**Background**

Our customer is a floor-care brand that sells through large retail chains. The chains reopen the price every year and charge returns back to the brand. It needs a self-emptying robot that vacuums and mops, with a dock for charging and emptying. The buyers are households with pets, mixed floors and little time. This is a middle-priced product: cost matters, but a returned robot costs more than a good part. Volume is 60,000 sets a year.

**Goals**

- Vacuum and mop in one pass, and vacuum carpets without wetting them.
- Give 4,000 Pa of suction.
- Travel at 0.25 m/s or faster.
- Clean for 30 minutes at full power, then recharge within 4 hours.
- Carry 300 ml of water. The dock stores 3 litres of dirt, and the owner should not meet the dust.
- Find its way in the dark, and stop at stairs.
- Feel furniture at a push of 5 N or less.
- Let the owner clear hair, change the filter and empty the dock without tools. A battery change may need a screwdriver.

**Constraints**

- The robot passes under furniture 110 mm off the floor and turns within a 400 mm circle, soft parts aside.
- It crosses door sills of 12 mm.
- The dock, closed and without the robot, fits a space 420 mm wide, 230 mm deep and 340 mm high.
- The dry set weighs less than 7.5 kg.
- Supply is 120 V through a two-pin NEMA 1-15 plug, with an input of 880 W.
- Exposed charging contacts must be harmless to children, pets and wet cloths. A fault in the mains parts must not spread fire.
- The set works among dust, hair and spilt water.

**Design reasoning**

## What the floor and the alcove demand

I plan on 3.3 kg for the dry robot and 3.3 kg for the dock. With 0.35 kg of water the robot presses on the floor with 3.65 × 9.81 = 36 N. The hard cases are a 12 mm sill, a cassette whose weight changes as water runs out, and a dock only 230 mm deep.

| Question | Taken | Rejected, and why |
|---|---|---|
| Finding the way | Lidar in a turret, 99 mm high | A camera in the 80 mm deck is lower, but blind in the dark |
| Emptying | Port in the robot's back | Through the brush mouth, the robot must stand on a ramp. Half its body (175 mm) plus a 142 mm bag chamber exceeds 230 mm |
| Dust and water | One rear cassette, dust between two water chambers | A bin and a tank that swap places can't vacuum and mop in one pass |
| Stored dirt | Fleece bag | An open bin meets the owner with dust |
| Ride height | Soft springs, arms on stops | On springs alone, the water would change the height |

The wheels stand on the middle line, so the robot turns on the spot. The caster is ahead, the roller lies between the wheels, and the cassette fills the back. Battery and main board share the front half.

## Keeping roller and mop at one height

Each wheel hangs on an arm 58 mm long that swings 28°, a drop of 58 × sin 28° = 27 mm. With the arm up, the tension spring is stretched 35.5 mm at 0.33 N/mm, so it pulls 11.7 N. Its 32 mm lever gives 11.7 × 32 / 58 = 6.5 N at the tyre. At least a third of the dry weight, 11 N, rests on each wheel, so the gear case lies on ribs in its housing.

If springs alone carried the body, their rate at the tyre would be 0.33 × (32 / 58)² = 0.1 N/mm. Water adds at least 1.7 N a wheel and would sink the body 17 mm or more, past the 10 mm under its belly.

The roller needs its own float. Its frame swings 7.8° about pins 44 mm ahead, which gives 6 mm. A rubber bellows joins it to the dust inlet.

## Torque at wheels and brushes

**Wheels.** Four 14:39 stages give 60:1. A 5,000 rpm motor turns a 70 mm tyre at 83 rpm, or 0.30 m/s. Even if the two wheels carry the full 36 N, a tyre slips at about 0.6 × 18 = 11 N, which is 0.38 N·m. The 5 W motor supplies 9.5 mN·m × 60 × 0.8 = 0.46 N·m, so the tyre slips before the motor stalls. The wheel's middle is 4 mm from the nearer of two sintered bushes, which keeps the axle's bending small.

**Roller.** Two stages give 7.8:1 and about 1,220 rpm. The 15 W motor gives about 0.1 N·m for a planned 0.05. A 6800 ball bearing carries the driven end.

**Side brush.** Three 12:42 stages give 43:1 and 130 rpm. The 2 W motor gives about 0.12 N·m for a planned 0.04.

## Over the sill

The bumper's foot is 16 mm up and its screw heads 14 mm, so both pass over the sill. The first 2 mm of lift meet a 38° slope under the nose. With a third of the weight, 12 N, on the nose and friction of 0.3 this takes 12 × tan 55° = 17 N, while the tyres grip with about 14 N. The robot therefore needs a run-up: its ½ × 3.65 × 0.3² = 0.16 J covers the roughly 0.04 J of that slope. Skids 5 mm off the floor, beside the caster and ahead of the brush, then lift the body on to the sill, and the caster's roller climbs the last 5 mm itself.

## Water, dust and the way to the bag

The two water chambers have about 6,800 mm² of floor and 52 mm of height, or 350 ml. A pump feeds four drips through channels of equal length. The mop plate clips off for carpet.

At the dock, a thin rubber lip bends 1.2 mm against the robot's back. Dirt passes a 70 × 25 mm port and a 36 mm bore riser into the bag. The bag measures 220 × 128 × 118 mm inside, or 3.3 litres. The 850 W turbine is clamped beneath it between rubber rings. A hatch in the dock's underside opens the duct if it clogs.

## Materials at 60,000 a year

This volume pays for moulds, so I put bosses, seats and snaps into the mouldings.

| Pieces | Material | Process | What it asks of the shape |
|---|---|---|---|
| Chassis, shell, bumper, cassette, brush frame, keys | ABS | Injection moulding | Draft, even walls, side cores for windows |
| Wheel arm cases and covers | PA6-GF30 | Injection moulding | Bearing seats in line |
| Gears | Acetal and PA6 | Injection moulding | Cored, even webs |
| Tyres, roller sleeve | TPE | Overmoulding | Hub or tube as insert |
| Top plate, light pipe | PC | Injection moulding | Hidden gates |
| Bumper band, dock window | PC sheet | Die cutting | Tint that passes infrared |
| Axles, caster stem | Cold-heading steel C10C | Cold heading | Stepped diameters |
| Dock shells, bag chamber, duct | ABS V0 | Moulding; riser sawn from tube | Flame-retardant round the mains |
| Motor capsule | PP V0 | Injection moulding | Own exhaust spout |
| Bellows, port collar, motor mounts | EPDM rubber | Rubber moulding | The bellows must strip off its core |
| Gaskets | Foam | Die cutting | Flat rings |
| Charging strips; dock contacts | Brass C260; phosphor bronze | Stamping | Folded legs; sprung leaf |

I buy the motors, lidar, blower, pump, battery pack, turbine, 24 V supply, filter, bag and switches.

## Power, leads and safe contacts

The dock's relay is held through a lid switch, so the turbine stops when the lid opens. The contacts get 24 V only while the robot's resistor lies across them. The robot may dock about 5 mm to one side and still press on both contacts.

Leads run in bundles from sockets round the main board, with slack at each pivot. Those to lidar and keys are long enough to plug in with the housing open, and the battery's with its hatch open.

## Building it and opening it again

1. Build the wheel, brush, side brush and cassette modules apart.
2. Fit caster, wheels and brush frame to the chassis, then roller and guard from below.
3. Add side drive, blower, main board and bumper, and slide in the cassette.
4. Plug in the finished top and screw it down, then fit battery, hatch and side brush.
5. Build the dock upward from its base. The riser finds the upper elbow through a funnel.

The owner reaches roller, side brush, filter, cassette, cloth and bag by hand. Two screws free the battery hatch.

## Check against the brief

| Target | Verdict |
|---|---|
| One pass; dry carpets | One pass met, with the roller ahead of the cloth. Dry carpets stay open: the owner must unclip the mop plate, and nothing senses one left on; a plate switch and a carpet sensor are needed |
| 4,000 Pa | To be tested at the roller; the blower itself reaches it at the set 32,000 rpm. At 18,000 rpm the 50 mm wheel's tip would run at 47 m/s, with a ceiling of 1.2 × 47² = 2,650 Pa. At 32,000 rpm it runs at 84 m/s, and swept-back blades reach about 0.6 of the ceiling: 0.6 × 1.2 × 84² = 5,080 Pa, which agrees with the unit's rated 5,000 Pa. Its rated 45 W are already in the 75 W below; noise is to be tested too |
| 0.25 m/s | Met, 0.30 |
| 30 minutes | To be tested; 46 Wh / 75 W of rated loads = 37 minutes before electronics and motor losses, as 27 W are shaft power; over 92 W in all, the pack must grow |
| 4-hour recharge | To be tested; 3.2 Ah / 1.05 A = 3.0 hours plus the taper |
| 300 ml; 3 litres | Met, about 350 ml and 3.3 litres; an open mouth would let dust out at a bag change, so the card collar has a slide. The owner draws the bag off the elbow by the slide's tab, and the pull upward shuts the mouth before it lifts the bag. This makes the bag dearer, and what dust still escapes is to be tested |
| Darkness, stairs | Lidar and four cliff sensors; to be tested |
| 5 N bump | To be tested; the springs need about 2.3 to 3.6 N, plus friction and switches |
| Service | Met for roller, filter, bag and battery; to be tested for hair wound under the side brush. A screw there would need a screwdriver, so the hub snaps over two barbs on the split square shaft. Each barb bends 0.2 mm at about 9 N, and its 45° back with friction of 0.2 makes that 1.5 times as much, so the hub comes off at about 2 × 9 × 1.5 = 27 N; a test must show that it pulls off by hand but stays on over carpet. Missed for hair in the caster, clipped from inside, and in the dock's duct, whose hatch has two screws; both must open by hand |
| 110 mm; 400 mm circle | Met, 99 and about 352 |
| 12 mm sill | To be tested; needs the run-up. The tyres' own climb isn't shown: at the edge it takes a friction of tan 49° = 1.15, not 0.6, so the lugs must hook it |
| Dock space | Met, 376 × 203 × 305 mm with its hinge; the cord must bend within the 36 mm behind its bushing |
| 7.5 kg | 6.6 kg estimated; to be weighed |
| 120 V, 880 W | 850 + 16.8 × 1.05 = 868 W, which leaves 12 W for losses and electronics; to be measured, and charging must pause during emptying if they take more |
| Contacts, fire, dust, spilt water | To be tested; the contacts carry 24 V and the dock's shells are V0, but the turbine's foams and rubber mounts still need a flame rating |
| Middle price | Not costed |

These weak spots stay open:

- The cassette holds the pump and its wires, so it is wiped, not rinsed; the buyer must be asked.
- The water sits behind the axle and takes load off the caster, about 3.4 × 117 / 128 = 3 N, so the balance with full chambers must be tested; if the dry caster carries less, the nose needs weight.
- The bellows' stiffness lets the roller sink an estimated 3 mm of its 4.2 mm; if it then misses dirt, the folds must be thinner.
- The side brush's two middle gears are one nylon part used twice. This saves a mould but runs nylon on nylon; if a life test wears them, one must be of PBT.
- The two wheel leads have like plugs, so only their shortness keeps each out of the other's socket; one needs another keying.

design.py (build123d, millimetres) builds the pieces and their assembly, and ends with product, the parts list, where each made piece names the folder of its shop programs. Part 1 of 4:

FILE: design.py
"""Lidar robot vacuum and mop with its emptying dock.

The robot's pieces are drawn in the robot's own frame: x to the right, y forward, z up from the floor that it runs on.
The dock's are drawn from the middle of its front foot, with y to the back."""
import math
from functools import cache

from build123d import *


DRAFT = 0.6
WALL, SHELL_WALL = 2.2, 3
PILOT = {2.2: 1.75, 2.9: 2.3}  # cored holes for tapping screws
CLEAR = {2.2: 2.5, 2.9: 3.3}
BOSS = {2.2: 2.3, 2.9: 3.1}
GRIP = 0.04  # by so much the hole for a knurled pin or a bush is under its size
SIDES = (1, -1)

# Body
BODY_R, INNER_R, PLATE_R = 175, 163.5, 164
BELLY, SEAM, DECK, TOP = 10, 72.5, 78, 80
FLOOR, CEILING, LEDGE_Z = BELLY + SHELL_WALL, DECK - SHELL_WALL, 12.2
RIM_Y, RIM_TOP, GROOVE_Z, SKIRT_Z = -12, 77, 75.6, 22
VENT_ANGLES, VENT_WIDE, VENT_Z, VENT_PITCH, VENT_SLOTS, VENT_SLOT = (-11, -18.4, -25.8, -33.2), 19, 30, 3.3, 9, 1.6
SHELL_POSTS = [(s * x, y) for x, y in ((72, 130), (92.5, -25), (155, -50)) for s in SIDES]
POST_TOP, RIB_TOP = 64, 22
FLOOR_RIBS = [(-127, -60, -48, -60), (-88, -27, -48, -27), (-48, -81, -48, -27), (-75, -81, -75, -27), (-127, -81, -127, -39.5), (21.5, -81, 21.5, -29),
              (-10, 50, 62, 50), (10, 50, 10, 66), (42, 50, 42, 66), *[(s * a, b, s * c, d) for s in SIDES for a, b, c, d in ((22.8, 128, 67.8, 128), (38, 108, 38, 128))]]
CLIFFS = [((s * x, y), s * turn) for x, y, turn in ((51, 141, -20), (145, 56.8, 90)) for s in SIDES]  # at the nose, and ahead and outboard of each wheel
CLIFF_SIZE, CLIFF_Z = (11, 6), 16
EYES, EYE_Z, EYE_SIZE = (90, 36), 52, (14, 7)  # homing receiver and wall sensor, behind the bumper's band
SPEAKER, SPEAKER_R = (-103, 93), 14

# Turret and key panel
TURRET, CAP_R, CAP_TOP, CAP_EDGE, COLLAR_R, COLLAR_TOP = (0, 52), 40, 99, 92, 42, 83.5
CAP_POST_R, CAP_POST_ANGLES, TRIM_X, TRIM_R = 35.4, (-35, 55, 125, 215), 12.5, 36.5
PANEL, PANEL_SIZE, KEY_EDGE, KEY_PITCH, KEY_X = (76, 52), (31, 62), 77.4, 20.4, 83
LIGHT_X, LIGHT_PITCH, LIGHT_R = 69.8, 10.5, 2.3
LIGHT_PLAY = 0.2  # round each post of the light pipe, in shell and bezel, so that all five go in at once
LIGHTS = [(LIGHT_X, PANEL[1] + k * LIGHT_PITCH) for k in range(-2, 3)]
KEYS = [(KEY_X, PANEL[1] + k * 16.5) for k in (1, 0, -1)]
KEY_BOARD, KEY_BOARD_Z, KEY_BOARD_HOLES = (50, 92, 10, 94), 68.7, [(76, 15), (76, 89)]
KEY_TRAVEL, KEY_PLAY, TACT_H = 0.25, 0.25, 4.3
LIDAR_EARS = [(s * 32, t * 32) for s in SIDES for t in SIDES]
LIDAR_Z, LIDAR_MOTOR, LIDAR_SOCKET, LIDAR_BELT_Z, LIDAR_PULLEYS = 68, (-45, 0), (-20, -25), 72.5, (25, 5)

# Bumper
BUMPER_Y, BUMPER_FOOT, BUMPER_TRAVEL, FLANGE_R, BUMPER_IN = -3, 18, 4, 170, 171.2
BAND_Z, BAND_R = (22, 66), 173.8
TONGUES, TONGUE_W, TONGUE_TOP, HOOK_R, HOOK_Z = (-100, 0, 100), 14, 75.3, 159.4, 65.5
END_TONGUE_Y, END_TONGUE_R, BUMPER_ROCK = 42, 158.5, 0.8
STRIP_R, STRIP_ANGLES = 167, (8, 42, 73, 107, 138, 172)
BUMPER_SPRING_X, BUMPER_SPRING_Z, BUMPER_SPRING_Y = 29, 30, (143, 167.8)
SWITCH_ANGLES, SWITCH_R, SWITCH_Z, SWITCH_PITCH = (51.5, 128.5), 147.6, 64.5, 9.5

# Wheel modules
WHEEL_R, WHEEL_W, HUB_R, TRACK = 35, 18, 30.5, 230
ARM, ARM_X, DROP = 58, 125, 28
TEETH, MODULES = (14, 39), (0.5, 0.5, 0.6, 0.8)
STAGE_Z = ((2.8, 5.6, 10.4), (6.3, 9.8, 15), (10.3, 14.8, 21.5), (15.3, 21.3, 21.3))  # underside, top of the wheel, top of the pinion
GEAR_PINS = ((2, 12, 0.9), (2, 20, 1), (3, 20, 3))  # diameter, length, lower end
CASE_H, COVER_H, DOME_H = 10.6, 12.4, 24.2
AXLE_D, HUB_SEAT_D, GEAR_SEAT_D = 6, 5, 6.5
ARM_SCREWS = [(-17, -12.6), (-24, 17), (-ARM - 21.5, 0)]
LEVER_R, LEVER_W, LEVER_T, FINGER_R = 33, 7, 3.4, 28.5
WELL = [(101, -40, 6), (152.5, -40, 6), (152.5, 50.5, 6), (141.6, 50.5, 1.5), (141.6, 77, 6), (101, 77, 6)]
WELL_EARS = [(112, -43.3), (142, -43.3), (132, 80.3)]
ROOF, HOOD_TOP, SPRING_PEG_Y, SPRING_Z, ARM_RESTS = 60, 73.6, -27, 67, (0, 8, 16)
SPRING_X = ARM_X + CASE_H - LEVER_T / 2
MICRO_SIZE, MICRO_PITCH, MICRO_PLUNGER, PLUNGER_X, PLUNGER_TRAVEL = (12.8, 6.5, 5.8), 6.5, 1.1, 3.5, 0.8

# Caster
CASTER, TRAIL, CASTER_R, CASTER_W, STEM_D, STEM_Z, STEM_BOSS = (0, 134), 6, 12, 14, 4, 25, 42
FORK_R, FORK_FOOT, FORK_TOP, CASTER_WELL_R = 20.6, 13.6, 29.5, 22
CASTER_WELL_TOP = FORK_TOP + 4.5
SKID_Z, NOSE_SKIDS, BRUSH_SKIDS = 5, (-26, 26), (-45, 0, 45)  # they lift the body on to a sill of 15, ahead of the caster and of the brush

# Main brush
ROLLER, ROLLER_R, ROLLER_X, ROLLER_TWIST, ROLLER_TUBE = (11, 19.5), 19.5, (-60, 90), 50, (16, 12)
TUNNEL_R, TUNNEL_X, TUNNEL_FOOT, GUARD_Z = 23.5, (-66, 99), 7, 4.5
BRUSH_PIVOT, BRUSH_ARMS, BRUSH_FLOAT = (55, 20), (-18, 70), (-2.3, 5.5)
BRUSH_MODULES, BRUSH_SLOPE, BRUSH_CASE_X, BRUSH_CASE_H = (0.8, 0.7), 21.4, -71, 12.4
BRUSH_EARS, ROLLER_TILT = [(23, s * 13) for s in SIDES], 8.5
BLADE_PROFILE = [(-14, GUARD_Z), (-14, GUARD_Z - 1.2), (-7.7, GUARD_Z - 1.2), (-4.4, 0.2), (-3.5, 0.2), (-7, GUARD_Z)]
GUARD_HOOKS, CATCH_Z, STOP_X, STOP_Z = (-48, 84), 17, -58.5, 19.5
MOUTH, PORT, OPENING = (-14, 31), (0, 34), (48, 18)  # dirt goes into the cassette at its mouth, and to the dock at its port

# Side brush
SIDE_BRUSH, TUFT_R, TUFT_ANGLES, TUFT_Z = (111, 93), 73, (92, 212, 332), 5.8
SIDE_TEETH, SIDE_MODULE, SIDE_TURNS = (12, 42), 0.5, (140, 140, 245)
SIDE_FLOOR, SIDE_RIM, SIDE_LID = 18, 32.6, 34.4
SIDE_EARS = [(16, -4.2), (-37.3, 21.9), (-13.5, -14.4)]

# Blower, battery and main board
BLOWER, BLOWER_R, BLOWER_Z, BLOWER_LID, BLOWER_EARS, EXHAUST_Y = (58, -47), 31, (15.8, 43.5), 46.3, [(24, -27), (95, -45)], -59
OUTLET, OUTLET_SIZE, HOOD_Z = (24, 60.5), (44, 11), 70
BAY, BAY_TOP, HATCH_SCREWS = (-76, 62, 67.3, 106.7), 35, [(-82, 87), (68, 87)]
BOARD_Z, BOARD_T, BOARD_HOLES = 46, 1.6, [(55, 73), (-55, 73), (55, 101), (-55, 101), (-12, 134)]
SOCKETS = {"left wheel": (-38, 70.5), "brush": (-23, 70.5), "cassette": (-6, 70.5), "blower": (13.5, 70.5), "right wheel": (36, 70.5),
           "battery": (-61, 87), "lidar": (-41, 90), "keys": (44, 87), "speaker": (-61, 112), "side brush": (61, 112), "left sensors": (-48, 128), "eyes": (-1, 138), "right sensors": (48, 128)}
BOARD_OUTLINE = [(-66, 66), (66, 66), (66, 118), (50, 142), (-50, 142), (-66, 118)]

# Mop cassette
BULKHEAD, BAY_X, LEDGE_X = -82, 135.2, 110
TUB_FRONT, TUB_BACK, TUB_X, TUB_Z, TUB_TOP, COVER_TOP = -84, -172, 134.7, 12.4, 69.7, 71.9
STRIP_ANGLE, STRIP_SIZE, STRIP_Z, STRIP_T = 15.6, (34, 7), 63.5, 0.5
PARTITION_X, PARTITION_KNEE, PARTITION_T, PUMP_ROOM = 58, -146, 1.2, 14.3  # they leave 350 ml for the water
FILTER_DECK, FILTER, LID_X, LID_HINGE = 53, (-50, 50, -145, -95), 55, (-154, 68)
PUMP, PUMP_R, PUMP_PORTS, FILLERS, DRAINS = (-86, -100), 12, 12, [(117, -104), (-117, -104)], [(90, -125), (-90, -125)]
MOP_X, MOP_R, MOP_Z, MOP_NOSE, TAPE_T, CLOTH_T, TAPE_Y = 108, 166, 4.5, (-83.2, -93), 1.5, 3.5, (-102, -140)
TRAY, TRAY_Z, TONGUE_H, DRIP_Y, DRIP_PITCH, BRANCH_W = (-98, 98, -131, -88), 10.4, 0.7, -114, 52, 1.2
CLIP_Y, CLIP_T, CLIP_BARB = (-110, -126), 1.6, 0.6  # root and tip of the mop plate's clips
REAR_EYES, REAR_EYE_SIZE = [(s * 22.5, 63) for s in SIDES], (7, 6)  # the robot steers by these as it backs into the dock
FOAM, FOAM_SEATED, FILTER_H = 3, 2.1, 8
LINK, LINK_SIZE, LATCH_Y, LATCH_W, LATCH_TRAVEL, STUD_PITCH = (-86, 62), (17, 6), -157.7, 29, 2, 32

# Dock
DOCK_W, DOCK_H, DOCK_R, DOCK_SEAM, DOCK_TOP, DOCK_WALL = 376, 305, 50, 146, 298, 2.8
DOCK_D, DOCK_FOOT = 190, 2
DOCK_FLOOR = DOCK_FOOT + DOCK_WALL
FRONT_X, FRONT_TOP, FRONT_Y, HOLLOW_R, HOLLOW_Y = 135, 129, 0.8, 177, 26
WINDOW_Z, WINDOW_X, POCKET_X = (96, 123), 45.5, (48, 87)
COLLAR_SIZE, COLLAR_BORE, CONTACT_X, CONTACT_Z, CONTACT_SIZE, CONTACT_T = (87, 48), (70, 25), 52, 72, (7, 23), 0.6
GRIP_X, GRIP_SLANT, GRIP_Z, GRIP_DEEP, GRIP_END = (-7, 78), 17, 285, 7, -110
CONTACT_Y, CONTACT_SCREW_Z, CONTACT_PRELOAD, BEACON_Y, BEACON_SIZE, BEACON_PITCH = (6.5, 24), 16, 0.2, 39, (92, 22), 82
GUARD_Y, BEAM_X, BAFFLE_X = 11.5, 22.5, (20, 21.4)  # a baffle cuts off each beam just inboard of its rear receiver
DOCKED_Y, LIP_PRESS = -159, 1.2  # where the docked robot's centre stands, and how far it bends the collar's lip
CHAMBER, CHAMBER_Z, INLET_Z, BAG_TOP = (-70, 162, 24, 160), 158, 262, 293.5
BAG_RIBS, MOTOR_FILTER_Z, MOTOR_FILTER_T, INTAKE_R = 12, 2.5, 3, 23.5  # over the chamber's floor
RISER, RISER_R, DUCT_Z, DUCT_EARS = (-105, 95), 20, (15.8, 51.2), [(47, 52), (-60, 119), (-82, 51)]
CLEAN_OUT, DUCT_HATCH_Z, DUCT_HATCH_SCREWS = ((RISER, 17), ((15, 56), 13)), 6.5, [(-38, 97.5), (-52, 53.5)]
TURBINE, CAPSULE_R, CAPSULE_Z, EXHAUST_Z = (85, 113), 58, 20, 60
EXHAUST_SIZE = (64, 54)
DOCK_POSTS = [(136, 42), (-55, 146), (8, 146)]
FRONT_SEAT, FRAME_X, FRONT_SCREWS = 11.4, 116, [(s * 123, z) for s in SIDES for z in (30, 116)]
FLANGE_SCREWS = [(x, y) for x in (CHAMBER[0] - 14, CHAMBER[1] + 14) for y in (55, 130)]
SUPPLY, SUPPLY_PITCH, DOCK_BOARD, DOCK_BOARD_SIZE, DOCK_BOARD_Z = (-125, 150), (69.9, 44.5), (-156, 71), (50, 102), 14
DOCK_SOCKETS = {"mains": (-8, 45), "supply in": (7, 45), "turbine": (17, 30), "supply out": (20, -11), "lid": (20, -18.5), "contacts": (10, -46), "beacon": (-2, -46)}
KEY_SOCKET, SWITCH_SOCKETS, BEACON_SOCKET = (55, 30), [(65, 89.5), (57, 89.5)], (-32, 0)
HINGE, HINGE_MIDDLE, KNUCKLE, HINGE_BORE, LID_OPEN = (193, 301.2), 30, 18, 3.1, 100
LID_SWITCH, MAGNETS, CORD, CORD_FACE = (-150, 60), [(125, 8.8), (-125, 8.8)], (-25, 22), 188.2
FEET = [(s * 150, y) for s in SIDES for y in (35, 155)]


# ---------------------------------------------------------------- sketches and features

def polar(r, angle, at=(0, 0)):
    return at[0] + r * math.cos(math.radians(angle)), at[1] + r * math.sin(math.radians(angle))


def shifted(points, by):
    return [(x + by[0], y + by[1]) for x, y in points]


def lean(height):
    """How far a drafted face moves over that height."""
    return height * math.tan(math.radians(DRAFT))


def disc(r, *places):
    with BuildSketch() as sketch:
        with Locations(*(places or [(0, 0)])):
            Circle(r)
    return sketch.sketch


def plate(size, at=(0, 0), r=0, angle=0):
    """A rectangle about its middle, with round corners; a slot if the radius is half its width."""
    with BuildSketch() as sketch:
        with Locations(at):
            if 2 * r >= min(size):
                SlotOverall(max(size), min(size), rotation=angle + 90 * (size[1] > size[0]))
            elif r:
                RectangleRounded(*size, r, rotation=angle)
            else:
                Rectangle(*size, rotation=angle)
    return sketch.sketch


def rect(x0, x1, y0, y1, r=0, grow=0):
    return plate((abs(x1 - x0) + 2 * grow, abs(y1 - y0) + 2 * grow), ((x0 + x1) / 2, (y0 + y1) / 2), r)


def grown(size, by):
    return size[0] + 2 * by, size[1] + 2 * by


def poly(*corners):
    """A polygon; a third number rounds that corner."""
    points = [c[:2] for c in corners]
    turn = sum(a[0] * b[1] - a[1] * b[0] for a, b in zip(points, points[1:] + points[:1]))
    with BuildSketch() as sketch:
        Polygon(*(points if turn > 0 else points[::-1]), align=None)
        for x, y, r in (c for c in corners if len(c) > 2):
            fillet(sketch.vertices().sort_by_distance((x, y, 0))[0], r)
    return sketch.sketch


def belt_line(*circles):
    """The outline that a band takes round circles (centre, radius), given anticlockwise."""
    runs = []
    for (a, ra), (b, rb) in zip(circles, circles[1:] + circles[:1]):
        out = math.degrees(math.atan2(b[1] - a[1], b[0] - a[0]) - math.acos((ra - rb) / math.dist(a, b)))
        runs.append((polar(ra, out, a), polar(rb, out, b), out))
    with BuildSketch() as sketch:
        with BuildLine():
            for (centre, r), before, run in zip(circles, runs[-1:] + runs[:-1], runs):
                ThreePointArc(before[1], polar(r, before[2] + (run[2] - before[2]) % 360 / 2, centre), run[0])
                Line(run[0], run[1])
        make_face()
    return sketch.sketch


def inset(sketch, by):
    with BuildSketch() as smaller:
        add(sketch)
        offset(amount=-by, kind=Kind.INTERSECTION)
    return smaller.sketch


def prism(sketch, start, end, draft=DRAFT, axis="z"):
    """The sketch drawn out along an axis; it narrows from start to end by the draft. Walls up to 3 high go without the usual draft."""
    plane, way = {"z": (Plane.XY, 1), "x": (Plane.YZ, 1), "y": (Plane.XZ, -1)}[axis]
    base, along, solids = plane.offset(way * start), plane.z_dir * (way * (end - start)), []
    for face in sketch.faces():
        solid = Solid.extrude(base * face, along)
        if draft and (along.length > 3.001 or abs(draft) != DRAFT):
            walls = [f for f in solid.faces() if abs(f.normal_at().dot(plane.z_dir)) < 0.5]
            solid = solid.draft(walls, Plane(base.origin, z_dir=along), draft)
        solids.append(solid)
    return solids[0] if len(solids) == 1 else Part(Compound(solids).wrapped)


def turned(*profile, at=(0, 0)):
    """A profile of (radius, z) turned about the upright through a point."""
    return Pos(*at) * Solid.revolve(Plane.XZ * poly(*profile).face(), 360, Axis.Z)


def pad(*args, **words):
    add(prism(*args, **words))


def pocket(*args, **words):
    add(prism(*args, **words), mode=Mode.SUBTRACT)


def cut(*solids):
    add(list(solids), mode=Mode.SUBTRACT)


def keep(solid):
    add(solid, mode=Mode.INTERSECT)


def led_hole(r, mouth, end, at=(0, 0), lead=0.3):
    """A plain hole with a lead-in at its mouth."""
    return turned((0, mouth), (r + lead, mouth), (r, mouth + math.copysign(lead, end - mouth)), (r, end), (0, end), at=at)


def bosses(places, root, tip, screw=2.9, deep=None):
    """Screw bosses that rise from a wall to their tip, cored from the tip, with a lead-in."""
    way, r = math.copysign(1, root - tip), PILOT[screw] / 2
    deep = deep or abs(root - tip)
    pad(disc(BOSS[screw], *places), tip, root + way * 0.5, -DRAFT)
    cut(*[turned((0, tip), (r + 0.3, tip), (r, tip + way * 0.4), (r - max(0.1, lean(deep)), tip + way * deep), (0, tip + way * deep), at=p) for p in places])


def pillars(places, floor, under, tip):
    """Tall screw bosses, cored from the underside of the floor as well."""
    pad(disc(3.6, *places), tip, floor - 0.5, -DRAFT)
    pocket(disc(2.4, *places), under, tip - 13)
    pocket(disc(PILOT[2.9] / 2, *places), tip, tip - 11, 0.5)


def radial(angle, shape):
    """A shape drawn toward +x, turned to an angle round the robot."""
    return Rot(0, 0, angle) * shape


def gear_outline(module, teeth):
    """Involute teeth of 20 degrees with backlash; pinions are shifted out by 0.3 modules and wheels in."""
    shift, pressure = (0.3 if teeth < 20 else -0.3), math.radians(20)
    pitch = module * teeth / 2
    base, tip, root = pitch * math.cos(pressure), pitch + module * (1 + shift), pitch - module * (1.25 - shift)
    thick = module * (math.pi / 2 + 2 * shift * math.tan(pressure) - 0.09)
    involute = lambda a: math.tan(a) - a
    half = lambda r: math.degrees(thick / (2 * pitch) + involute(pressure) - involute(math.acos(min(base / r, 1))))
    low = max(base, root)
    flank = (low, (low + tip) / 2, tip)
    edges = []
    for k in range(teeth):
        middle, step = 360 * k / teeth, 360 / teeth
        up, down = ([polar(r, middle + s * half(r)) for r in flank] for s in (-1, 1))
        foot = [polar(root, middle + a) for a in (-half(low), half(low), step - half(low))]
        edges += [Edge.make_three_point_arc(*up), Edge.make_line(up[2], down[2]), Edge.make_three_point_arc(*down[::-1]), Edge.make_line(foot[1], foot[2])]
        if base > root:
            edges += [Edge.make_line(foot[0], up[0]), Edge.make_line(down[0], foot[1])]
    return Face(Wire(edges))


def centres(module, teeth=TEETH):
    return module * sum(teeth) / 2


def meshed(shafts, teeth):
    """The angle of each gear of a train, from the motor's pinion on, at which its teeth lie in the gaps of the last."""
    angles = [0]
    for a, b in zip(shafts, shafts[1:]):
        line = math.degrees(math.atan2(b[1] - a[1], b[0] - a[0]))
        angles.append(line + 180 + 180 / teeth[1] - (angles[-1] - line) * teeth[0] / teeth[1])
    return angles


def cluster_gear(modules, teeth, wheel_top, top, bore):
    """A wheel with the next stage's pinion on it, cored to an even web."""
    with BuildPart() as gear:
        pad(gear_outline(modules[0], teeth[1]), 0, wheel_top, 0)
        pad(gear_outline(modules[1], teeth[0]), wheel_top, top, 0)
        pocket(disc(modules[0] * (teeth[1] / 2 - 4.5)) - disc(bore / 2 + 1.6), 0, wheel_top - 1.8)
        pocket(disc(bore / 2), 0, top, 0)
    return gear.part


def pinion(module, teeth, high, shaft):
    with BuildPart() as gear:
        pad(gear_outline(module, teeth), 0, high, 0)
        cut(led_hole(shaft / 2 - 0.02, 0, high))  # pressed on the knurl of the motor's shaft, flush with its end
    return gear.part


def mirrored(piece):
    with BuildPart() as other:
        add(piece)
        mirror(about=Plane.XZ, mode=Mode.REPLACE)
    return other.part


def tube(outer, inner, length):
    with BuildPart() as part:
        pad(disc(outer / 2) - disc(inner / 2), 0, length, 0)
    return part.part


def sheet(sketch, thick):
    with BuildPart() as part:
        extrude(sketch, thick, dir=(0, 0, 1))
    return part.part


# ---------------------------------------------------------------- wheel modules
# The arm's pieces lie about its pivot: x toward the pivot from the axle, y up, z outward.

AXLE = (-ARM, 0)
THIRD = (AXLE[0] + centres(MODULES[3]), 0)
SECOND = (THIRD[0] + centres(MODULES[2]), 0)
FIRST = (SECOND[0] / 2, math.sqrt(centres(MODULES[0]) ** 2 - SECOND[0] ** 2 / 4))
WHEEL_SHAFTS = [(0, 0), FIRST, SECOND, THIRD, AXLE]
LEVER_ANGLE, MOTOR_ANGLE = 90 - DROP / 2, 52
WHEEL_MOTOR_SCREWS = [polar(s * 8.5, MOTOR_ANGLE) for s in SIDES]
WHEEL_Z = (TRACK - WHEEL_W) / 2 - ARM_X
BUSH_Z = (-6, STAGE_Z[3][0] - 6.2)
SLEEVE_R, STUB_R, WHEEL_PINION_H = 14.2, 4, 3.7


def arm_outline(grow=0):
    return belt_line((AXLE, 19 + grow), ((0, 0), 15.3 + grow), (FIRST, 13 + grow))


def dome_outline(grow=0):
    return belt_line((AXLE, 18.8 + grow), (SECOND, 7.8 + grow)) + disc(14.8 + grow, THIRD)


def arm_ear():
    return belt_line((ARM_SCREWS[2], 2.6), ((-ARM - 16, 0), 4))


@cache
def make_arm_case_right():
    with BuildPart() as case:
        pad(arm_outline() + arm_ear(), CASE_H, 0)
        pad(belt_line((polar(13, LEVER_ANGLE), LEVER_W / 2), (polar(LEVER_R, LEVER_ANGLE), LEVER_W / 2)), CASE_H, CASE_H - LEVER_T)
        pad(disc(2, polar(FINGER_R, LEVER_ANGLE)), CASE_H - LEVER_T, 0)  # works the lift switch
        pocket(disc(1.2, polar(LEVER_R, LEVER_ANGLE)), CASE_H, 0, 0)  # the spring's eye
        pocket(arm_outline(-1.8), CASE_H, 2)
        add(turned((12.4, 0), (15, 0), (14.75, -21.7), (SLEEVE_R, -21.7), (SLEEVE_R - 0.05, -26), (12.7, -26)))  # motor sleeve and inner trunnion
        pocket(disc(3.25) + disc(1.35, *WHEEL_MOTOR_SCREWS), 0, 2)
        for at, (under, _, _), (d, _, end) in zip(WHEEL_SHAFTS[1:], STAGE_Z, GEAR_PINS):
            pad(disc(d / 2 + 1.4, at), under - 0.2, 1.5, -DRAFT)
            cut(led_hole(d / 2, under - 0.2, end, at))
        top = BUSH_Z[1] + 6
        add(turned((0, BUSH_Z[0]), (6.8, BUSH_Z[0]), (7, 1), (6.8, top), (0, top), at=AXLE))
        cut(turned((0, BUSH_Z[0]), (5.4, BUSH_Z[0]), (5.02, BUSH_Z[0] + 0.4), (4.96, 0), (4.3, 0), (4.4, BUSH_Z[1]), (4.96, BUSH_Z[1]), (5.02, top - 0.4), (5.4, top), (0, top), at=AXLE))
        bosses(ARM_SCREWS, 2, CASE_H, 2.2, 7.5)
    return case.part


@cache
def make_arm_cover_right():
    inside = DOME_H - 1.8
    with BuildPart() as cover:
        pad(arm_outline() + arm_ear(), CASE_H, COVER_H, 2)
        pad(dome_outline(), COVER_H, DOME_H)
        add(turned((0, COVER_H), (6, COVER_H), (6, 14.3), (STUB_R, 14.3), (STUB_R - 0.04, 17.6), (STUB_R - 0.4, 18), (0, 18)))  # outer trunnion
        pad(disc(2.4, FIRST), COVER_H, 14.2)
        pocket(dome_outline(-1.8), CASE_H, inside)
        pocket(disc(2.2), CASE_H, 16)
        for at, (_, _, top), (d, _, _) in list(zip(WHEEL_SHAFTS[1:], STAGE_Z, GEAR_PINS))[1:]:
            pad(disc(d / 2 + 1.4, at), top + 0.2, inside + 0.5, -DRAFT)
        for at, (_, _, top), (d, length, end) in zip(WHEEL_SHAFTS[1:], STAGE_Z, GEAR_PINS):
            cut(led_hole(d / 2, top + 0.2, end + length + 0.2, at))
        pocket(disc(CLEAR[2.2] / 2, *ARM_SCREWS), CASE_H, COVER_H)
    return cover.part


def make_arm_case_left():
    return mirrored(make_arm_case_right())


def make_arm_cover_left():
    return mirrored(make_arm_cover_right())


def wheel_gear(stage):
    under, wheel_top, top = STAGE_Z[stage]
    return cluster_gear(MODULES[stage:stage + 2], TEETH, wheel_top - under, top - under, GEAR_PINS[stage][0] + 0.15)


def make_wheel_pinion():
    return pinion(MODULES[0], TEETH[0], WHEEL_PINION_H, 2)


def make_first_gear():
    return wheel_gear(0)


def make_second_gear():
    return wheel_gear(1)


def make_third_gear():
    return wheel_gear(2)


def make_axle_gear():
    high = STAGE_Z[3][1] - STAGE_Z[3][0]
    with BuildPart() as gear:
        pad(gear_outline(MODULES[3], TEETH[1]), 0, high, 0)
        pocket(disc(12) - disc(5.5), 0, 2)
        pocket(disc(12) - disc(5.5), high, high - 2)
        cut(led_hole(GEAR_SEAT_D / 2 - 0.05, high, 0, lead=0.4))  # pressed on the axle's knurl, up to its head
    return gear.part


# The axle steps down from its head, so that each knurl passes clear through what lies before its seat.
AXLE_TIP, AXLE_SHOULDER, (GEAR_SEAT_Z, AXLE_HEAD, _) = -15, BUSH_Z[0] - 0.3, STAGE_Z[3]
AXLE_PROFILE = [(0, AXLE_TIP), (2, AXLE_TIP), (HUB_SEAT_D / 2 - 0.02, AXLE_TIP + 0.8), (HUB_SEAT_D / 2 - 0.02, AXLE_SHOULDER), (AXLE_D / 2 - 0.02, AXLE_SHOULDER),
                (AXLE_D / 2 - 0.02, GEAR_SEAT_Z), (GEAR_SEAT_D / 2 - 0.02, GEAR_SEAT_Z + 0.4), (GEAR_SEAT_D / 2 - 0.02, AXLE_HEAD), (4.2, AXLE_HEAD), (4.2, AXLE_HEAD + 0.8), (0, AXLE_HEAD + 0.8)]


def make_axle():
    with BuildPart() as axle:
        add(turned(*AXLE_PROFILE))
    return axle.part


def hub_outside():
    return turned((0, 0), (HUB_R - 0.2, 0), (HUB_R, WHEEL_W), (0, WHEEL_W))


def make_wheel_hub():
    boss = AXLE_SHOULDER - WHEEL_Z
    with BuildPart() as hub:
        add(hub_outside())
        pocket(disc(HUB_R - 2), WHEEL_W, 2)
        pad(disc(5.2), boss, 2, -DRAFT)
        add([radial(60 * k, prism(rect(5, HUB_R - 1.5, -0.75, 0.75), 2, 10)) for k in range(6)])
        pocket(disc(3.1), 0, boss - 8)
        cut(led_hole(HUB_SEAT_D / 2 - 0.05, boss, boss - 8, lead=0.3))  # pressed on the axle's knurl, up to its shoulder
        pocket(disc(3.5, *[polar(19, 30 + 60 * k) for k in range(6)]), 0, 0.6)
    return hub.part


def make_tyre():
    half, lugs = WHEEL_W / 2, 20
    with BuildPart() as tyre:
        add(turned((HUB_R - 0.2, 0), (WHEEL_R - 1.2, 0), (WHEEL_R - 0.1, 1.2), (WHEEL_R, half), (WHEEL_R - 0.1, WHEEL_W - 1.2), (WHEEL_R - 1.2, WHEEL_W), (HUB_R, WHEEL_W)))
        groove = rect(WHEEL_R - 2, WHEEL_R + 1, -1.7, 1.7)
        for row, edge in enumerate((0, WHEEL_W)):
            cut(*[radial((k + row / 2) * 360 / lugs, prism(groove, half, edge, -1)) for k in range(lugs)])
    return tyre.part


SLOT_HALF = (ROOF - WHEEL_R) * math.tan(math.radians(DROP / 2)) + LEVER_W / 2 / math.cos(math.radians(DROP / 2))
LIFT_SWITCH = (ARM_X + 2 - PLUNGER_X, ARM - FINGER_R * math.sin(math.radians(DROP / 2)) - 2 - MICRO_PLUNGER - MICRO_SIZE[1] / 2)


def well_ears():
    return [belt_line(((x, y), 3.6), ((x, y - math.copysign(1.2, y)), 3.6)) - inset(poly(*WELL), 1) for x, y in WELL_EARS]


def trunnion_seats():
    return [prism(disc(SLEEVE_R + 0.15, (ARM, WHEEL_R)), WELL[0][0] - 1, WELL[0][0] + 4, 0, "x"), prism(disc(STUB_R + 0.12, (ARM, WHEEL_R)), WELL[4][0] - 4, WELL[4][0] + 2, 0, "x")]


@cache
def wheel_housing():
    outline, wheel_x = poly(*WELL), (WELL[0][0] + 0.4, ARM_X + 2.8)
    arch = lambda grow: prism(rect(*wheel_x, -36, 36, 0, grow), ROOF - 3, 80) & prism(disc(HOOD_TOP - WHEEL_R + grow, (0, WHEEL_R)), 95, 135, 0, "x")
    with BuildPart() as housing:
        pad(outline, WHEEL_R, ROOF)
        add(arch(0))
        add([prism(ear, WHEEL_R, WHEEL_R + 2) for ear in well_ears()])
        cut(prism(inset(outline, 2), WHEEL_R, ROOF - 2), arch(-2), *trunnion_seats())
        pocket(disc(CLEAR[2.9] / 2, *WELL_EARS), WHEEL_R, WHEEL_R + 2)
        pocket(rect(ARM_X - 1, ARM_X + CASE_H + 1, ARM - SLOT_HALF, ARM + SLOT_HALF + 1.5), ROOF - 2, ROOF)  # its rear end stops the lever when the wheel hangs
        rests = prism(Sketch() + [rect(ARM_X + 0.5, WELL[1][0] - 1, y - 0.9, y + 0.9) for y in ARM_RESTS], ROOF - 1.5, ROOF - 8)
        add(rests - prism(Pos(ARM, WHEEL_R) * arm_outline(), ARM_X - 1, WELL[1][0], 0, "x"))  # the gear case lands on these ribs right over the axle, and they carry the robot
        pad(rect(SPRING_X - 1.6, SPRING_X + 1.6, SPRING_PEG_Y - 4, SPRING_PEG_Y), ROOF, SPRING_Z + 4)
        pad(rect(SPRING_X - 1.45, SPRING_X + 1.45, SPRING_PEG_Y - 6, SPRING_PEG_Y - 3), SPRING_Z + 1.5, SPRING_Z + 4)  # keeps the spring's eye on
        pad(Sketch() + [rect(x - 0.8, x + 0.8, SPRING_PEG_Y - 1, ARM - SLOT_HALF - 4) for x in (SPRING_X, SPRING_X + 8)], ROOF, ROOF + 3)  # ribs against the spring's pull
        pocket(rect(SPRING_X - 2.5, SPRING_X + 2.5, SPRING_PEG_Y - 7, SPRING_PEG_Y - 4), ROOF - 2, ROOF)
        pad(disc(0.95, *[(LIFT_SWITCH[0] + s * MICRO_PITCH / 2, LIFT_SWITCH[1]) for s in SIDES]), ROOF, ROOF + 3)
    return housing.part


def make_wheel_housing_right():
    return wheel_housing()


def make_wheel_housing_left():
    return mirrored(wheel_housing())


# ---------------------------------------------------------------- caster

def caster_pin_hole(reach=12):
    return prism(disc((2.5 - GRIP) / 2, (-TRAIL, CASTER_R)), -12, reach, 0, "x")


def make_caster_fork():
    cheek, r, top = CASTER_W / 2 + 0.3, FORK_R, FORK_TOP
    with BuildPart() as fork:
        add(turned((r, FORK_FOOT), (r - 0.2, top, 3), (4.2, top), (4.2, top + 2.1), (0, top + 2.1), (0, STEM_Z + 1.2), (4.2, STEM_Z + 1.2), (4.2, top - 1.9), (r - 2, top - 1.9, 1.2), (r - 1.8, FORK_FOOT)))
        side = prism(poly((-TRAIL - 9, top - 1.5), (-TRAIL - 3.5, CASTER_R - 4, 3), (-TRAIL + 3.5, CASTER_R - 4, 3), (12, top - 1.5)), -12, 12, 0, "x") & prism(disc(r - 1), 4, top - 1.5, 0)
        add([side & prism(rect(s * cheek, s * (cheek + 3), -25, 25), top - 1.5, 4) for s in SIDES])
        cut(caster_pin_hole(), led_hole(STEM_D / 2 - 0.05, STEM_Z + 1.2, top + 2.1))  # pressed on the stem's knurl
    return fork.part


def make_caster_roller():
    half = CASTER_W / 2
    with BuildPart() as roller:
        with BuildSketch(Plane.XZ):
            with BuildLine():
                Polyline((CASTER_R - 1.6, half), (1.35, half), (1.35, -half), (CASTER_R - 1.6, -half))
                ThreePointArc((CASTER_R - 1.6, -half), (CASTER_R, 0), (CASTER_R - 1.6, half))
            make_face()
        revolve(axis=Axis.Z)
        for s in SIDES:
            pocket(disc(CASTER_R - 3) - disc(3.2), s * half, s)
    return roller.part


STEM_GROOVE = (STEM_BOSS + 0.2, STEM_BOSS + 0.85)
STEM_PROFILE = [(0, STEM_Z), (3.5, STEM_Z), (3.5, STEM_Z + 1.2), (STEM_D / 2, STEM_Z + 1.2), (STEM_D / 2, STEM_BOSS + 2.2), (STEM_D / 2 - 0.4, STEM_BOSS + 2.6), (0, STEM_BOSS + 2.6)]


def make_caster_stem():
    with BuildPart() as stem:
        add(turned(*STEM_PROFILE))
        pocket(disc(3) - disc(1.6), *STEM_GROOVE)  # for the DIN 6799 clip
    return stem.part


# ---------------------------------------------------------------- chassis, top shell, turret and panel

def behind(y, top=SEAM):
    """All that lies behind a cross wall, which is at y at the top and leans back below."""
    return prism(rect(-200, 200, -200, y), top, 0)


def bay_room():
    return prism(rect(-BAY_X, BAY_X, -220, BULKHEAD), SEAM, LEDGE_Z)


def vent_slots(s):
    """Four fields of slots in the right (1) or left (-1) wall."""
    rows = [plate((polar(VENT_WIDE, a)[0], VENT_SLOT), (polar(BODY_R, a)[1], VENT_Z + k * VENT_PITCH)) for a in VENT_ANGLES for k in range(VENT_SLOTS)]
    return prism(Sketch() + rows, s * BAY_X, s * (BODY_R + 2), 0, "x") - prism(disc(BODY_R - 2.8), 0, SEAM, 0)


def wall_sensor_notch():
    return radial(EYES[1], prism(rect(INNER_R - 4, INNER_R + 2, -EYE_SIZE[0] / 2, EYE_SIZE[0] / 2), EYE_Z - EYE_SIZE[1] / 2, SEAM + 1, -DRAFT))


def front_holes(reach=INNER_R + 2):
    """For the bumper's springs and the homing receiver."""
    return prism(disc(3.8, *[(s * BUMPER_SPRING_X, BUMPER_SPRING_Z) for s in SIDES]) + plate(grown(EYE_SIZE, 0.1), (0, EYE_Z)), 155, reach, 0, "y")


def link_window():
    return plate(grown(LINK_SIZE, 0.1), LINK)


def bulkhead_windows(reach=BULKHEAD - 2):
    windows = plate(grown(OPENING, 3.4), MOUTH, 6) + plate(OUTLET_SIZE, OUTLET, 3) + link_window()
    return prism(windows, BULKHEAD + 3.5, reach, 0, "y")


def strip_notches():
    return [radial(a, prism(rect(INNER_R - 6.2, INNER_R + 20, -9, 9), BELLY - 1, STRIP_BOSS + 1)) for a in STRIP_ANGLES]


def hatch_outline(grow=0):
    return rect(HATCH_SCREWS[0][0] - 4.5, HATCH_SCREWS[1][0] + 4.5, BAY[2] - 1.6, BAY[3] + 1.6, 5 + grow, grow)


SADDLES = [(BRUSH_ARMS[0] - 6.5, BRUSH_PIVOT[0]), (BRUSH_ARMS[1] + 6.5, BRUSH_PIVOT[0])]
SADDLE_TOP, SADDLE_SCREW, SPRUE_Y = BRUSH_PIVOT[1] + 1.6, -5.5, 49


def make_chassis():
    outside = turned((0, BELLY), (154, BELLY), (INNER_R - 0.6, 17), (INNER_R, SEAM), (0, SEAM))
    outside += turned((0, BELLY), (BODY_R - 8, BELLY), (BODY_R - 0.55, SKIRT_Z, 8), (BODY_R, SEAM), (0, SEAM)) & behind(RIM_Y)
    inside = turned((0, FLOOR), (153.8, FLOOR), (INNER_R - 2.5, 18.6), (INNER_R - 1.9, SEAM), (0, SEAM))
    inside += turned((0, FLOOR), (BODY_R - 9.2, FLOOR), (BODY_R - 2.6, SKIRT_Z + 0.6, 6), (BODY_R - 2, SEAM), (0, SEAM)) & behind(RIM_Y - 2)
    well, both = poly(*WELL), lambda shapes: [*shapes, *[mirror_x(s) for s in shapes]]
    with BuildPart() as chassis:
        add(outside)
        cut(inside)
        # bay for the cassette
        pad(rect(-BAY_X - 1.4, BAY_X + 1.4, BULKHEAD - 12, BULKHEAD + 1.4), SEAM, BELLY, -DRAFT)
        cut(bay_room())
        pocket(rect(-LEDGE_X, LEDGE_X, -200, BULKHEAD - 0.7), BELLY, FLOOR)
        cut(bulkhead_windows())
        # wheel wells, with the lower seats of the arms' trunnions
        add(both([prism(well + well_ears(), WHEEL_R, BELLY, -DRAFT) & outside]))
        cut(*both([prism(inset(well, 2), WHEEL_R, FLOOR), prism(inset(well, 2.6) & rect(0, 200, -50, 54), BELLY, FLOOR)]))
        cut(*both([*trunnion_seats(), prism(disc(PILOT[2.9] / 2, *WELL_EARS), WHEEL_R, WHEEL_R - 10, 0.5), prism(disc(2.2, *WELL_EARS), BELLY, WHEEL_R - 12)]))
        # opening and pivot saddles of the brush frame
        pocket(rect(TUNNEL_X[0], TUNNEL_X[1] + 1.6, -17, 43) + rect(-87, -61, -17, 50), BELLY, FLOOR)
        pocket(rect(STOP_X - 3.5, MOUTH[0] + 31, -25, -16), LEDGE_Z, FLOOR)  # the frame's stop lands here
        for x, y in SADDLES:
            pad(rect(x - 4, x + 4, y + SADDLE_SCREW - 3.2, y + 3.6, 1), SADDLE_TOP, FLOOR - 0.5, -DRAFT)
            pocket(plate((3.2, 8), (y, BRUSH_PIVOT[1] + 2.4), 1.6), x - 5, x + 5, 0, "x")
            pocket(disc(PILOT[2.9] / 2, (x, y + SADDLE_SCREW)), SADDLE_TOP, FLOOR - 0.5, 0.5)
            pocket(rect(x - 2.3, x + 2.3, y - 2.6, y + 1.9, 0.5), BELLY, BRUSH_PIVOT[1] - 3.4)
        # battery bay, with the hatch's rebate and the board's posts
        pad(hatch_outline(2), FLOOR, FLOOR + 2)
        pad(rect(*BAY, 4, 2), FLOOR, BAY_TOP + 2)
        pocket(hatch_outline(0.2), BELLY, BELLY + 2)
        pocket(rect(*BAY, 2), BELLY + 2, BAY_TOP)
        pocket(plate((22, 13), (BAY[0] + 12.5, 87), 2), BAY_TOP, BAY_TOP + 2)  # for the battery's lead
        pad(disc(BOSS[2.9], *HATCH_SCREWS), FLOOR, 22.5)
        pocket(disc(PILOT[2.9] / 2, *HATCH_SCREWS), BELLY + 2, 20.5, 0.5)
        bosses(BOARD_HOLES[:4], BAY_TOP + 2, BOARD_Z)
        # caster well
        r, top = CASTER_WELL_R, CASTER_WELL_TOP
        add(turned((0, FLOOR), (r + 1.9, FLOOR), (r + 1.65, top, 3), (4.2, top), (4.1, STEM_BOSS), (0, STEM_BOSS), at=CASTER))
        cut(turned((0, BELLY), (r, BELLY), (r - 0.25, top - 2.2, 1), (STEM_D / 2 + 0.06, top - 2.2), (STEM_D / 2 + 0.17, STEM_BOSS), (0, STEM_BOSS), at=CASTER))
        bosses(BOARD_HOLES[4:], top, BOARD_Z)
        # skids
        nose_skid = poly((112, BELLY + 1), (126, SKID_Z, 8), (138, SKID_Z, 8), (153, BELLY + 1))
        brush_skid = poly((45.8, BELLY + 1), (46, SKID_Z, 1), (SPRUE_Y + 3, SKID_Z, 4), (66, BELLY + 1))
        for profile, places in ((nose_skid, NOSE_SKIDS), (brush_skid, BRUSH_SKIDS)):
            add([prism(profile, x - 2, x + 2, 0, "x") & prism(rect(x - 1.3, x + 1.3, 0, 200), FLOOR, 0) for x in places])
        pad(disc(2, (0, SPRUE_Y)), SKID_Z, BELLY + 0.5, -DRAFT)
        # side brush drive
        bosses(shifted(SIDE_EARS, SIDE_BRUSH), FLOOR, SIDE_RIM - 1.8)
        pocket(disc(6, SIDE_BRUSH), BELLY, FLOOR)
        # blower seat and exhaust duct
        pad(disc(25.7, BLOWER) - disc(24.2, BLOWER), FLOOR, BLOWER_Z[0] - 0.5)
        pillars(BLOWER_EARS, FLOOR, BELLY, BLOWER_LID)
        pad(rect(BLOWER[0] + BLOWER_R + 1, 128, EXHAUST_Y, EXHAUST_Y + 1.2), BLOWER_LID, FLOOR, -DRAFT)
        # ribs that stiffen the floor, and hollow posts for the top shell's screws
        pad(Sketch() + [rect(x0, x1, y0, y1, 0, 0.55) for x0, y0, x1, y1 in FLOOR_RIBS], RIB_TOP, FLOOR - 0.5, -DRAFT)
        pad(disc(5.2, *SHELL_POSTS), POST_TOP, FLOOR, -DRAFT)
        pocket(disc(3.3, *SHELL_POSTS), POST_TOP - 2, BELLY, -DRAFT)
        pocket(disc(CLEAR[2.9] / 2, *SHELL_POSTS), POST_TOP - 2, POST_TOP)
        # sensors and loudspeaker
        for at, turn in CLIFFS:
            add(prism(plate(grown(CLIFF_SIZE, 1.3), at, 0, turn), CLIFF_Z + 2.8, BELLY, -DRAFT) & outside)
            pocket(plate(grown(CLIFF_SIZE, 0.1), at, 0, turn), CLIFF_Z, CLIFF_Z + 2.8)
            pocket(plate(grown(CLIFF_SIZE, -1), at, 0, turn), CLIFF_Z, BELLY, -6)
        cut(wall_sensor_notch())
        pad(disc(SPEAKER_R + 1.7, SPEAKER) - disc(SPEAKER_R + 0.15, SPEAKER), FLOOR, FLOOR + 3)
        pocket(disc(1.4, SPEAKER, *[polar(r, 360 * k / n, SPEAKER) for r, n in ((5, 6), (10, 12)) for k in range(n)]), BELLY, FLOOR)
        # seats of the bumper's springs, and room for its bosses
        for x in (s * BUMPER_SPRING_X for s in SIDES):
            back = BUMPER_SPRING_Y[0]
            pad(rect(x - 5.2, x + 5.2, back - 1.3, back + 8) - rect(x - 3.9, x + 3.9, back - 0.08, back + 9), BUMPER_SPRING_Z + 5, FLOOR, -DRAFT)
        cut(front_holes(), *strip_notches())
        cut(*[vent_slots(s) for s in SIDES])
    return chassis.part


def mirror_x(shape):
    return shape.mirror(Plane.YZ)


def key_window():
    return plate(grown(PANEL_SIZE, -1.6), PANEL, 20) & rect(KEY_EDGE, 120, 0, 120)


def switch_place(angle):
    return Rot(0, 0, angle - 90) * Pos(-7, SWITCH_R, SWITCH_Z)


def switch_holes():
    return [tuple((switch_place(a) * Pos(s * SWITCH_PITCH / 2, 0)).position)[:2] for a in SWITCH_ANGLES for s in SIDES]


def cap_posts():
    return [polar(CAP_POST_R, a, TURRET) for a in CAP_POST_ANGLES]


def tongue_notches():
    """The tongues have play to the sides, so that a knock on one flank rocks the bumper on to that side's switch."""
    half, notches = TONGUE_W / 2, []
    for x in TONGUES:
        back, play = math.sqrt(HOOK_R ** 2 - (abs(x) + half) ** 2) - BUMPER_TRAVEL - 0.6, 2 if x else 1
        notches.append(rect(x - half - play, x + half + play, back, 200))
    notches += [rect(s * (END_TONGUE_R - 11), s * 200, END_TONGUE_Y - half - BUMPER_TRAVEL - 3, END_TONGUE_Y + half + 1.5) for s in SIDES]
    return [prism(notch, SEAM, TONGUE_TOP + 0.2, 1) for notch in notches]

def make_top_shell():
    skirt_in, groove = INNER_R - 1.9, GROOVE_Z
    rim = turned((INNER_R - 1, groove), (167.5, groove), (168.2, RIM_TOP), (BODY_R - 0.1, RIM_TOP, 4.2), (BODY_R, SEAM), (BODY_R - 2, SEAM),
                 (BODY_R - 2.1, RIM_TOP - 1.9, 2.2), (169.4, RIM_TOP - 1.9), (168.7, groove - 1.8), (INNER_R - 1, groove - 1.8))
    rim_end = turned((INNER_R - 1, SEAM), (BODY_R - 1, SEAM), (BODY_R - 1, 74.5), (171, 76), (169, 76), (168, 75), (INNER_R - 1, 75))
    rear = lambda y: prism(rect(-200, 200, -200, y), SEAM, DECK)
    with BuildPart() as shell:
        add(turned((0, CEILING), (skirt_in, CEILING), (skirt_in + 0.05, SEAM), (INNER_R, SEAM), (INNER_R - 0.06, DECK), (0, DECK)))
        pocket(rect(-BAY_X, BAY_X, -200, BULKHEAD), SEAM, groove - 1.8)  # the cassette's latch passes under the skirt
        add([rim & rear(RIM_Y), (rim_end & rear(RIM_Y)) - rear(RIM_Y - 2)])
        cut(*tongue_notches())
        # ribs over the bay, which guide the cassette, and the latch's catch
        add([prism(rect(x - 0.7, x + 0.7, -200, BULKHEAD) & disc(skirt_in + 1), CEILING, SEAM - 0.3) for x in range(-120, 121, 30) if x])
        pad(rect(-BAY_X, BAY_X, BULKHEAD, BULKHEAD + 1.4), CEILING, SEAM)
        pad(rect(-9, 9, LATCH_Y - 4.6, LATCH_Y - 2.6), CEILING, SEAM - 0.3)
        bosses(SHELL_POSTS, CEILING, POST_TOP, deep=12.4)
        # turret
        add(turned((CAP_R - 1.3, DECK), (COLLAR_R, DECK), (COLLAR_R - 0.3, TOP + 1), (CAP_R, COLLAR_TOP), (CAP_R - 1.2, COLLAR_TOP), at=TURRET))
        pocket(disc(32.5, TURRET) + disc(CLEAR[2.9] / 2, *cap_posts()), CEILING, DECK)
        bosses(shifted(LIDAR_EARS, TURRET), CEILING, LIDAR_Z, deep=8.6)
        # keys, lights and switches
        pocket(key_window() + disc(LIGHT_R + LIGHT_PLAY, *LIGHTS), CEILING, DECK)
        bosses(KEY_BOARD_HOLES, CEILING, KEY_BOARD_Z, 2.2)
        bosses(switch_holes(), CEILING, SWITCH_Z + 6.4, 2.2, 7.5)
    return shell.part


def make_top_plate():
    with BuildPart() as top:
        add(turned((0, DECK), (PLATE_R, DECK), (PLATE_R - 0.1, TOP, 1.4), (0, TOP)))
        pocket(disc(COLLAR_R + 0.2, TURRET) + plate(grown(PANEL_SIZE, 0.2), PANEL, 20), DECK, TOP)
    return top.part


def trim_outline(grow=0):
    return disc(TRIM_R + grow) & rect(TRIM_X - grow, 50, -50, 50)


def make_turret_cap():
    with BuildPart() as cap:
        add(turned((0, CAP_TOP), (CAP_R - 0.1, CAP_TOP, 3), (CAP_R, CAP_EDGE), (CAP_R - 1.9, CAP_EDGE), (CAP_R - 2, CAP_TOP - WALL, 1), (0, CAP_TOP - WALL)))
        pocket(trim_outline(0.1), CAP_TOP, CAP_TOP - 0.9)
        bosses([polar(CAP_POST_R, a) for a in CAP_POST_ANGLES], CAP_TOP - WALL, DECK)  # they take the knock of low furniture
    return cap.part


def make_turret_trim():
    with BuildPart() as trim:
        pad(trim_outline(), 0, 1.1, 3)
    return trim.part


def make_panel_bezel():
    with BuildPart() as bezel:
        pad(plate(PANEL_SIZE, PANEL, 20), DECK, TOP + 0.3, 3)
        pocket(plate(grown(PANEL_SIZE, -2.2), PANEL, 20) & rect(0, KEY_EDGE - 2.2, 0, 120), TOP + 0.3, TOP - 0.2)  # the lights' field
        pocket(key_window() + disc(LIGHT_R + LIGHT_PLAY, *LIGHTS), DECK, TOP + 0.3)
    return bezel.part


KEY_FOOT = CEILING - KEY_PLAY - 1.2


def key(number):
    y = PANEL[1] + (1 - number) * KEY_PITCH
    band = rect(0, 120, y - KEY_PITCH / 2 + 0.5, y + KEY_PITCH / 2 - 0.5)
    face, foot, stem = inset(key_window(), 0.2) & band, KEY_FOOT, KEY_BOARD_Z + TACT_H
    with BuildPart() as cap:
        pad(inset(key_window(), -1) & band, foot, CEILING - KEY_PLAY)  # held under the deck, with play so that it can't hold its switch down
        pad(face, CEILING - KEY_PLAY, TOP + 0.4)
        pocket(inset(face, 1.3), foot, TOP - 1.1)
        pad(disc(1.5, KEYS[number]), stem, TOP - 1, -DRAFT)
    return cap.part


def make_front_key():
    return key(0)


def make_middle_key():
    return key(1)


def make_rear_key():
    return key(2)


def make_light_pipe():
    with BuildPart() as pipe:
        pad(belt_line((LIGHTS[0], 3.6), (LIGHTS[-1], 3.6)), CEILING - 1.4, CEILING)
        pad(disc(LIGHT_R, *LIGHTS), CEILING, TOP)
    return pipe.part


def make_battery_hatch():
    with BuildPart() as hatch:
        pad(hatch_outline(), BELLY + 2, BELLY, 2)
        pocket(disc(CLEAR[2.9] / 2, *HATCH_SCREWS), BELLY, BELLY + 2)
    return hatch.part


# ---------------------------------------------------------------- bumper

def ahead(y, widest):
    """All that lies ahead of the bumper's ends, which are at y where the mould parts and have draft either way."""
    return prism(poly((y, widest), (y + 1, widest + 80), (200, widest + 80), (200, widest - 80), (y + 1, widest - 80)), -200, 200, 0, "x")


def bumper_eyes(reach=BODY_R + 1):
    window, side = grown(EYE_SIZE, 4), polar(BUMPER_IN, EYES[1])
    return [prism(plate(window, (0, EYE_Z), 3), BUMPER_IN - 2, reach, 0, "y"), prism(plate(grown(EYE_SIZE, 2.5), (side[1], EYE_Z), 3), side[0] - 8.5, reach, 0, "x")]


def strip_screws():
    return [polar(STRIP_R, a) for a in STRIP_ANGLES]


BUMPER_UNDER, STRIP_BOSS = RIM_TOP - 1.9, BUMPER_FOOT + 8.5


def strip_rib_edge():
    return [(FLANGE_R - 0.2, BUMPER_UNDER), (FLANGE_R - 0.7, STRIP_BOSS)]


def make_bumper():
    step, under, boss = BAND_Z[1], BUMPER_UNDER, STRIP_BOSS
    with BuildPart() as bumper:
        add(turned((FLANGE_R, RIM_TOP), (BODY_R - 0.12, RIM_TOP, 4), (BODY_R, step), (BAND_R, step), (BAND_R - 0.5, BUMPER_FOOT), (BUMPER_IN + 0.6, BUMPER_FOOT), (BUMPER_IN, under), (FLANGE_R, under)))
        keep(ahead(BUMPER_Y, step))
        # tongues lie on the chassis wall and hook behind it
        for x in TONGUES:
            band = rect(x - TONGUE_W / 2, x + TONGUE_W / 2, 0, 200)
            pad((disc(BUMPER_IN + 0.5) - disc(HOOK_R)) & band, SEAM + 0.1, TONGUE_TOP)
            pad((disc(INNER_R - 1.95) - disc(HOOK_R)) & band, SEAM + 0.1, HOOK_Z)
        end_tongues = (disc(BUMPER_IN + 0.5) - disc(END_TONGUE_R)) & plate((400, TONGUE_W), (0, END_TONGUE_Y))
        pad(end_tongues, SEAM + 0.1, TONGUE_TOP)  # these make the guide 120 long, so that springs and low knocks don't cock it
        pad(rect(-1, 1, INNER_R + BUMPER_TRAVEL, BUMPER_IN + 0.5), SEAM + 0.1, step)  # meets the chassis at the end of the stroke
        for x in (s * BUMPER_SPRING_X + t * 2.6 for s in SIDES for t in SIDES):
            pad(rect(x - 0.9, x + 0.9, BUMPER_SPRING_Y[1] - 0.45, 200) & disc(BUMPER_IN + 1.4), under, BUMPER_SPRING_Z - 5)
        rib = prism(poly((STRIP_R, BUMPER_FOOT), (BUMPER_IN + 1, BUMPER_FOOT), (BUMPER_IN + 1, under), *strip_rib_edge(), (STRIP_R, boss)), -2, 2, 0, "y")
        add([radial(a, rib & prism(rect(160, 180, -1.2, 1.2), under, BUMPER_FOOT)) for a in STRIP_ANGLES])
        pad(disc(BOSS[2.2] + 0.1, *strip_screws()), boss, BUMPER_FOOT)
        pocket(disc(PILOT[2.2] / 2, *strip_screws()), BUMPER_FOOT, boss - 2, 0.5)
        cut(*bumper_eyes())
    return bumper.part


def make_bumper_band():
    with BuildPart() as band:
        with BuildSketch(Plane.XY.offset(BAND_Z[0] + 0.1)):
            Circle(BAND_R + 1)
            Circle(BAND_R, mode=Mode.SUBTRACT)
            Rectangle(400, 200, align=(Align.CENTER, Align.MIN), mode=Mode.INTERSECT)
        extrude(amount=BAND_Z[1] - BAND_Z[0] - 0.2)
    return band.part


def make_bumper_strip():
    low, inside = BUMPER_FOOT - 2, INNER_R + BUMPER_TRAVEL
    with BuildPart() as strip:
        add(turned((inside, low), (BODY_R - 0.1, low, 2.5), (BODY_R, BAND_Z[0]), (BAND_R - 0.2, BAND_Z[0]), (BAND_R - 0.35, BUMPER_FOOT), (inside, BUMPER_FOOT)))
        keep(ahead(BUMPER_Y, BAND_Z[0]))
        pad(disc(3.2, *strip_screws()), low, BUMPER_FOOT)
        pocket(disc(CLEAR[2.2] / 2, *strip_screws()), low, BUMPER_FOOT)
    return strip.part


# ---------------------------------------------------------------- main brush
# The gear case's pieces lie about the roller's axis: x toward the motor, z outward from the motor's face.

BRUSH_SHAFTS = [(centres(BRUSH_MODULES[0]) + centres(BRUSH_MODULES[1]), 0), (centres(BRUSH_MODULES[1]), 0), (0, 0)]
BRUSH_CASE = Plane((BRUSH_CASE_X, *ROLLER), x_dir=(0, *polar(1, BRUSH_SLOPE)), z_dir=(-1, 0, 0))
BRUSH_STAGE_Z = (2.4, 7.4, 7.9, 11.9)  # slow wheel from, to; fast wheel from, to
BRUSH_SCREWS = [(-19, 0), (centres(BRUSH_MODULES[1]) + 13, 15.4), (centres(BRUSH_MODULES[1]) + 13, -15.4)]
BRUSH_MOTOR_SCREWS = [(BRUSH_SHAFTS[0][0], s * 8) for s in SIDES]
STANDOFF, SQUARE, BRUSH_PINION_H = TUNNEL_X[0] - BRUSH_CASE_X, 5.6, 4.4
SOCKET_FLARE, SOCKET_DEEP, END_CAP_X = 3.2, 6, TUNNEL_X[1] - 2.5
SPOUT_Y, FLANGE_T = -22, 2.15
FRAME_BOSSES = [tuple(BRUSH_CASE.from_local_coords(ear))[1:] for ear in BRUSH_EARS]
BLADE_X = (ROLLER_X[0] - 2.5, ROLLER_X[1] + 2.5)


def tunnel_section(r, foot=TUNNEL_FOOT):
    y, z = ROLLER
    flare = r + (z - foot) * 0.017
    return (disc(r, ROLLER) & rect(-50, 70, z + 0.4, 60)) + poly((y - flare, foot), (y + flare, foot), (y + math.sqrt(r * r - 0.16), z + 0.4), (y - math.sqrt(r * r - 0.16), z + 0.4))


def spout_bore(reach=SPOUT_Y):
    return prism(plate(OPENING, MOUTH, 3), ROLLER[0] - 3, reach, -DRAFT, "y")


def frame_notches():
    """Open below: for the roller's drive end and for its end cap."""
    return [prism(tunnel_section(r), x - 4, x + 4, 0, "x") for r, x in ((6, TUNNEL_X[0]), (7.1, TUNNEL_X[1] + 1))]


def frame_arm_profile():
    y, z = BRUSH_PIVOT
    return poly((ROLLER[0] + TUNNEL_R - 1, TUNNEL_FOOT), (ROLLER[0] + TUNNEL_R + 0.5, TUNNEL_FOOT), (y - 11, z - 3.5), (y + 4, z - 3.5), (y + 3.8, z + 3.5, 3), (ROLLER[0] + TUNNEL_R - 1.5, z + 5))


def frame_stop_profile():
    back = ROLLER[0] - TUNNEL_R
    return poly((back + 1, TUNNEL_FOOT), (back - 0.5, TUNNEL_FOOT), (back - 2, STOP_Z), (-22, STOP_Z), (-21.8, STOP_Z + 2.5), (back + 1.5, STOP_Z + 5.5))


def ends(x0, x1):
    """Drafted end faces for the frame's tunnel and ribs."""
    return prism(rect(x0, x1, -60, 80), TUNNEL_FOOT, 60)


def frame_screw_holes():
    return prism(disc(PILOT[2.2] / 2, *FRAME_BOSSES), BRUSH_CASE_X, TUNNEL_X[0] + 0.6, 0.5, "x")
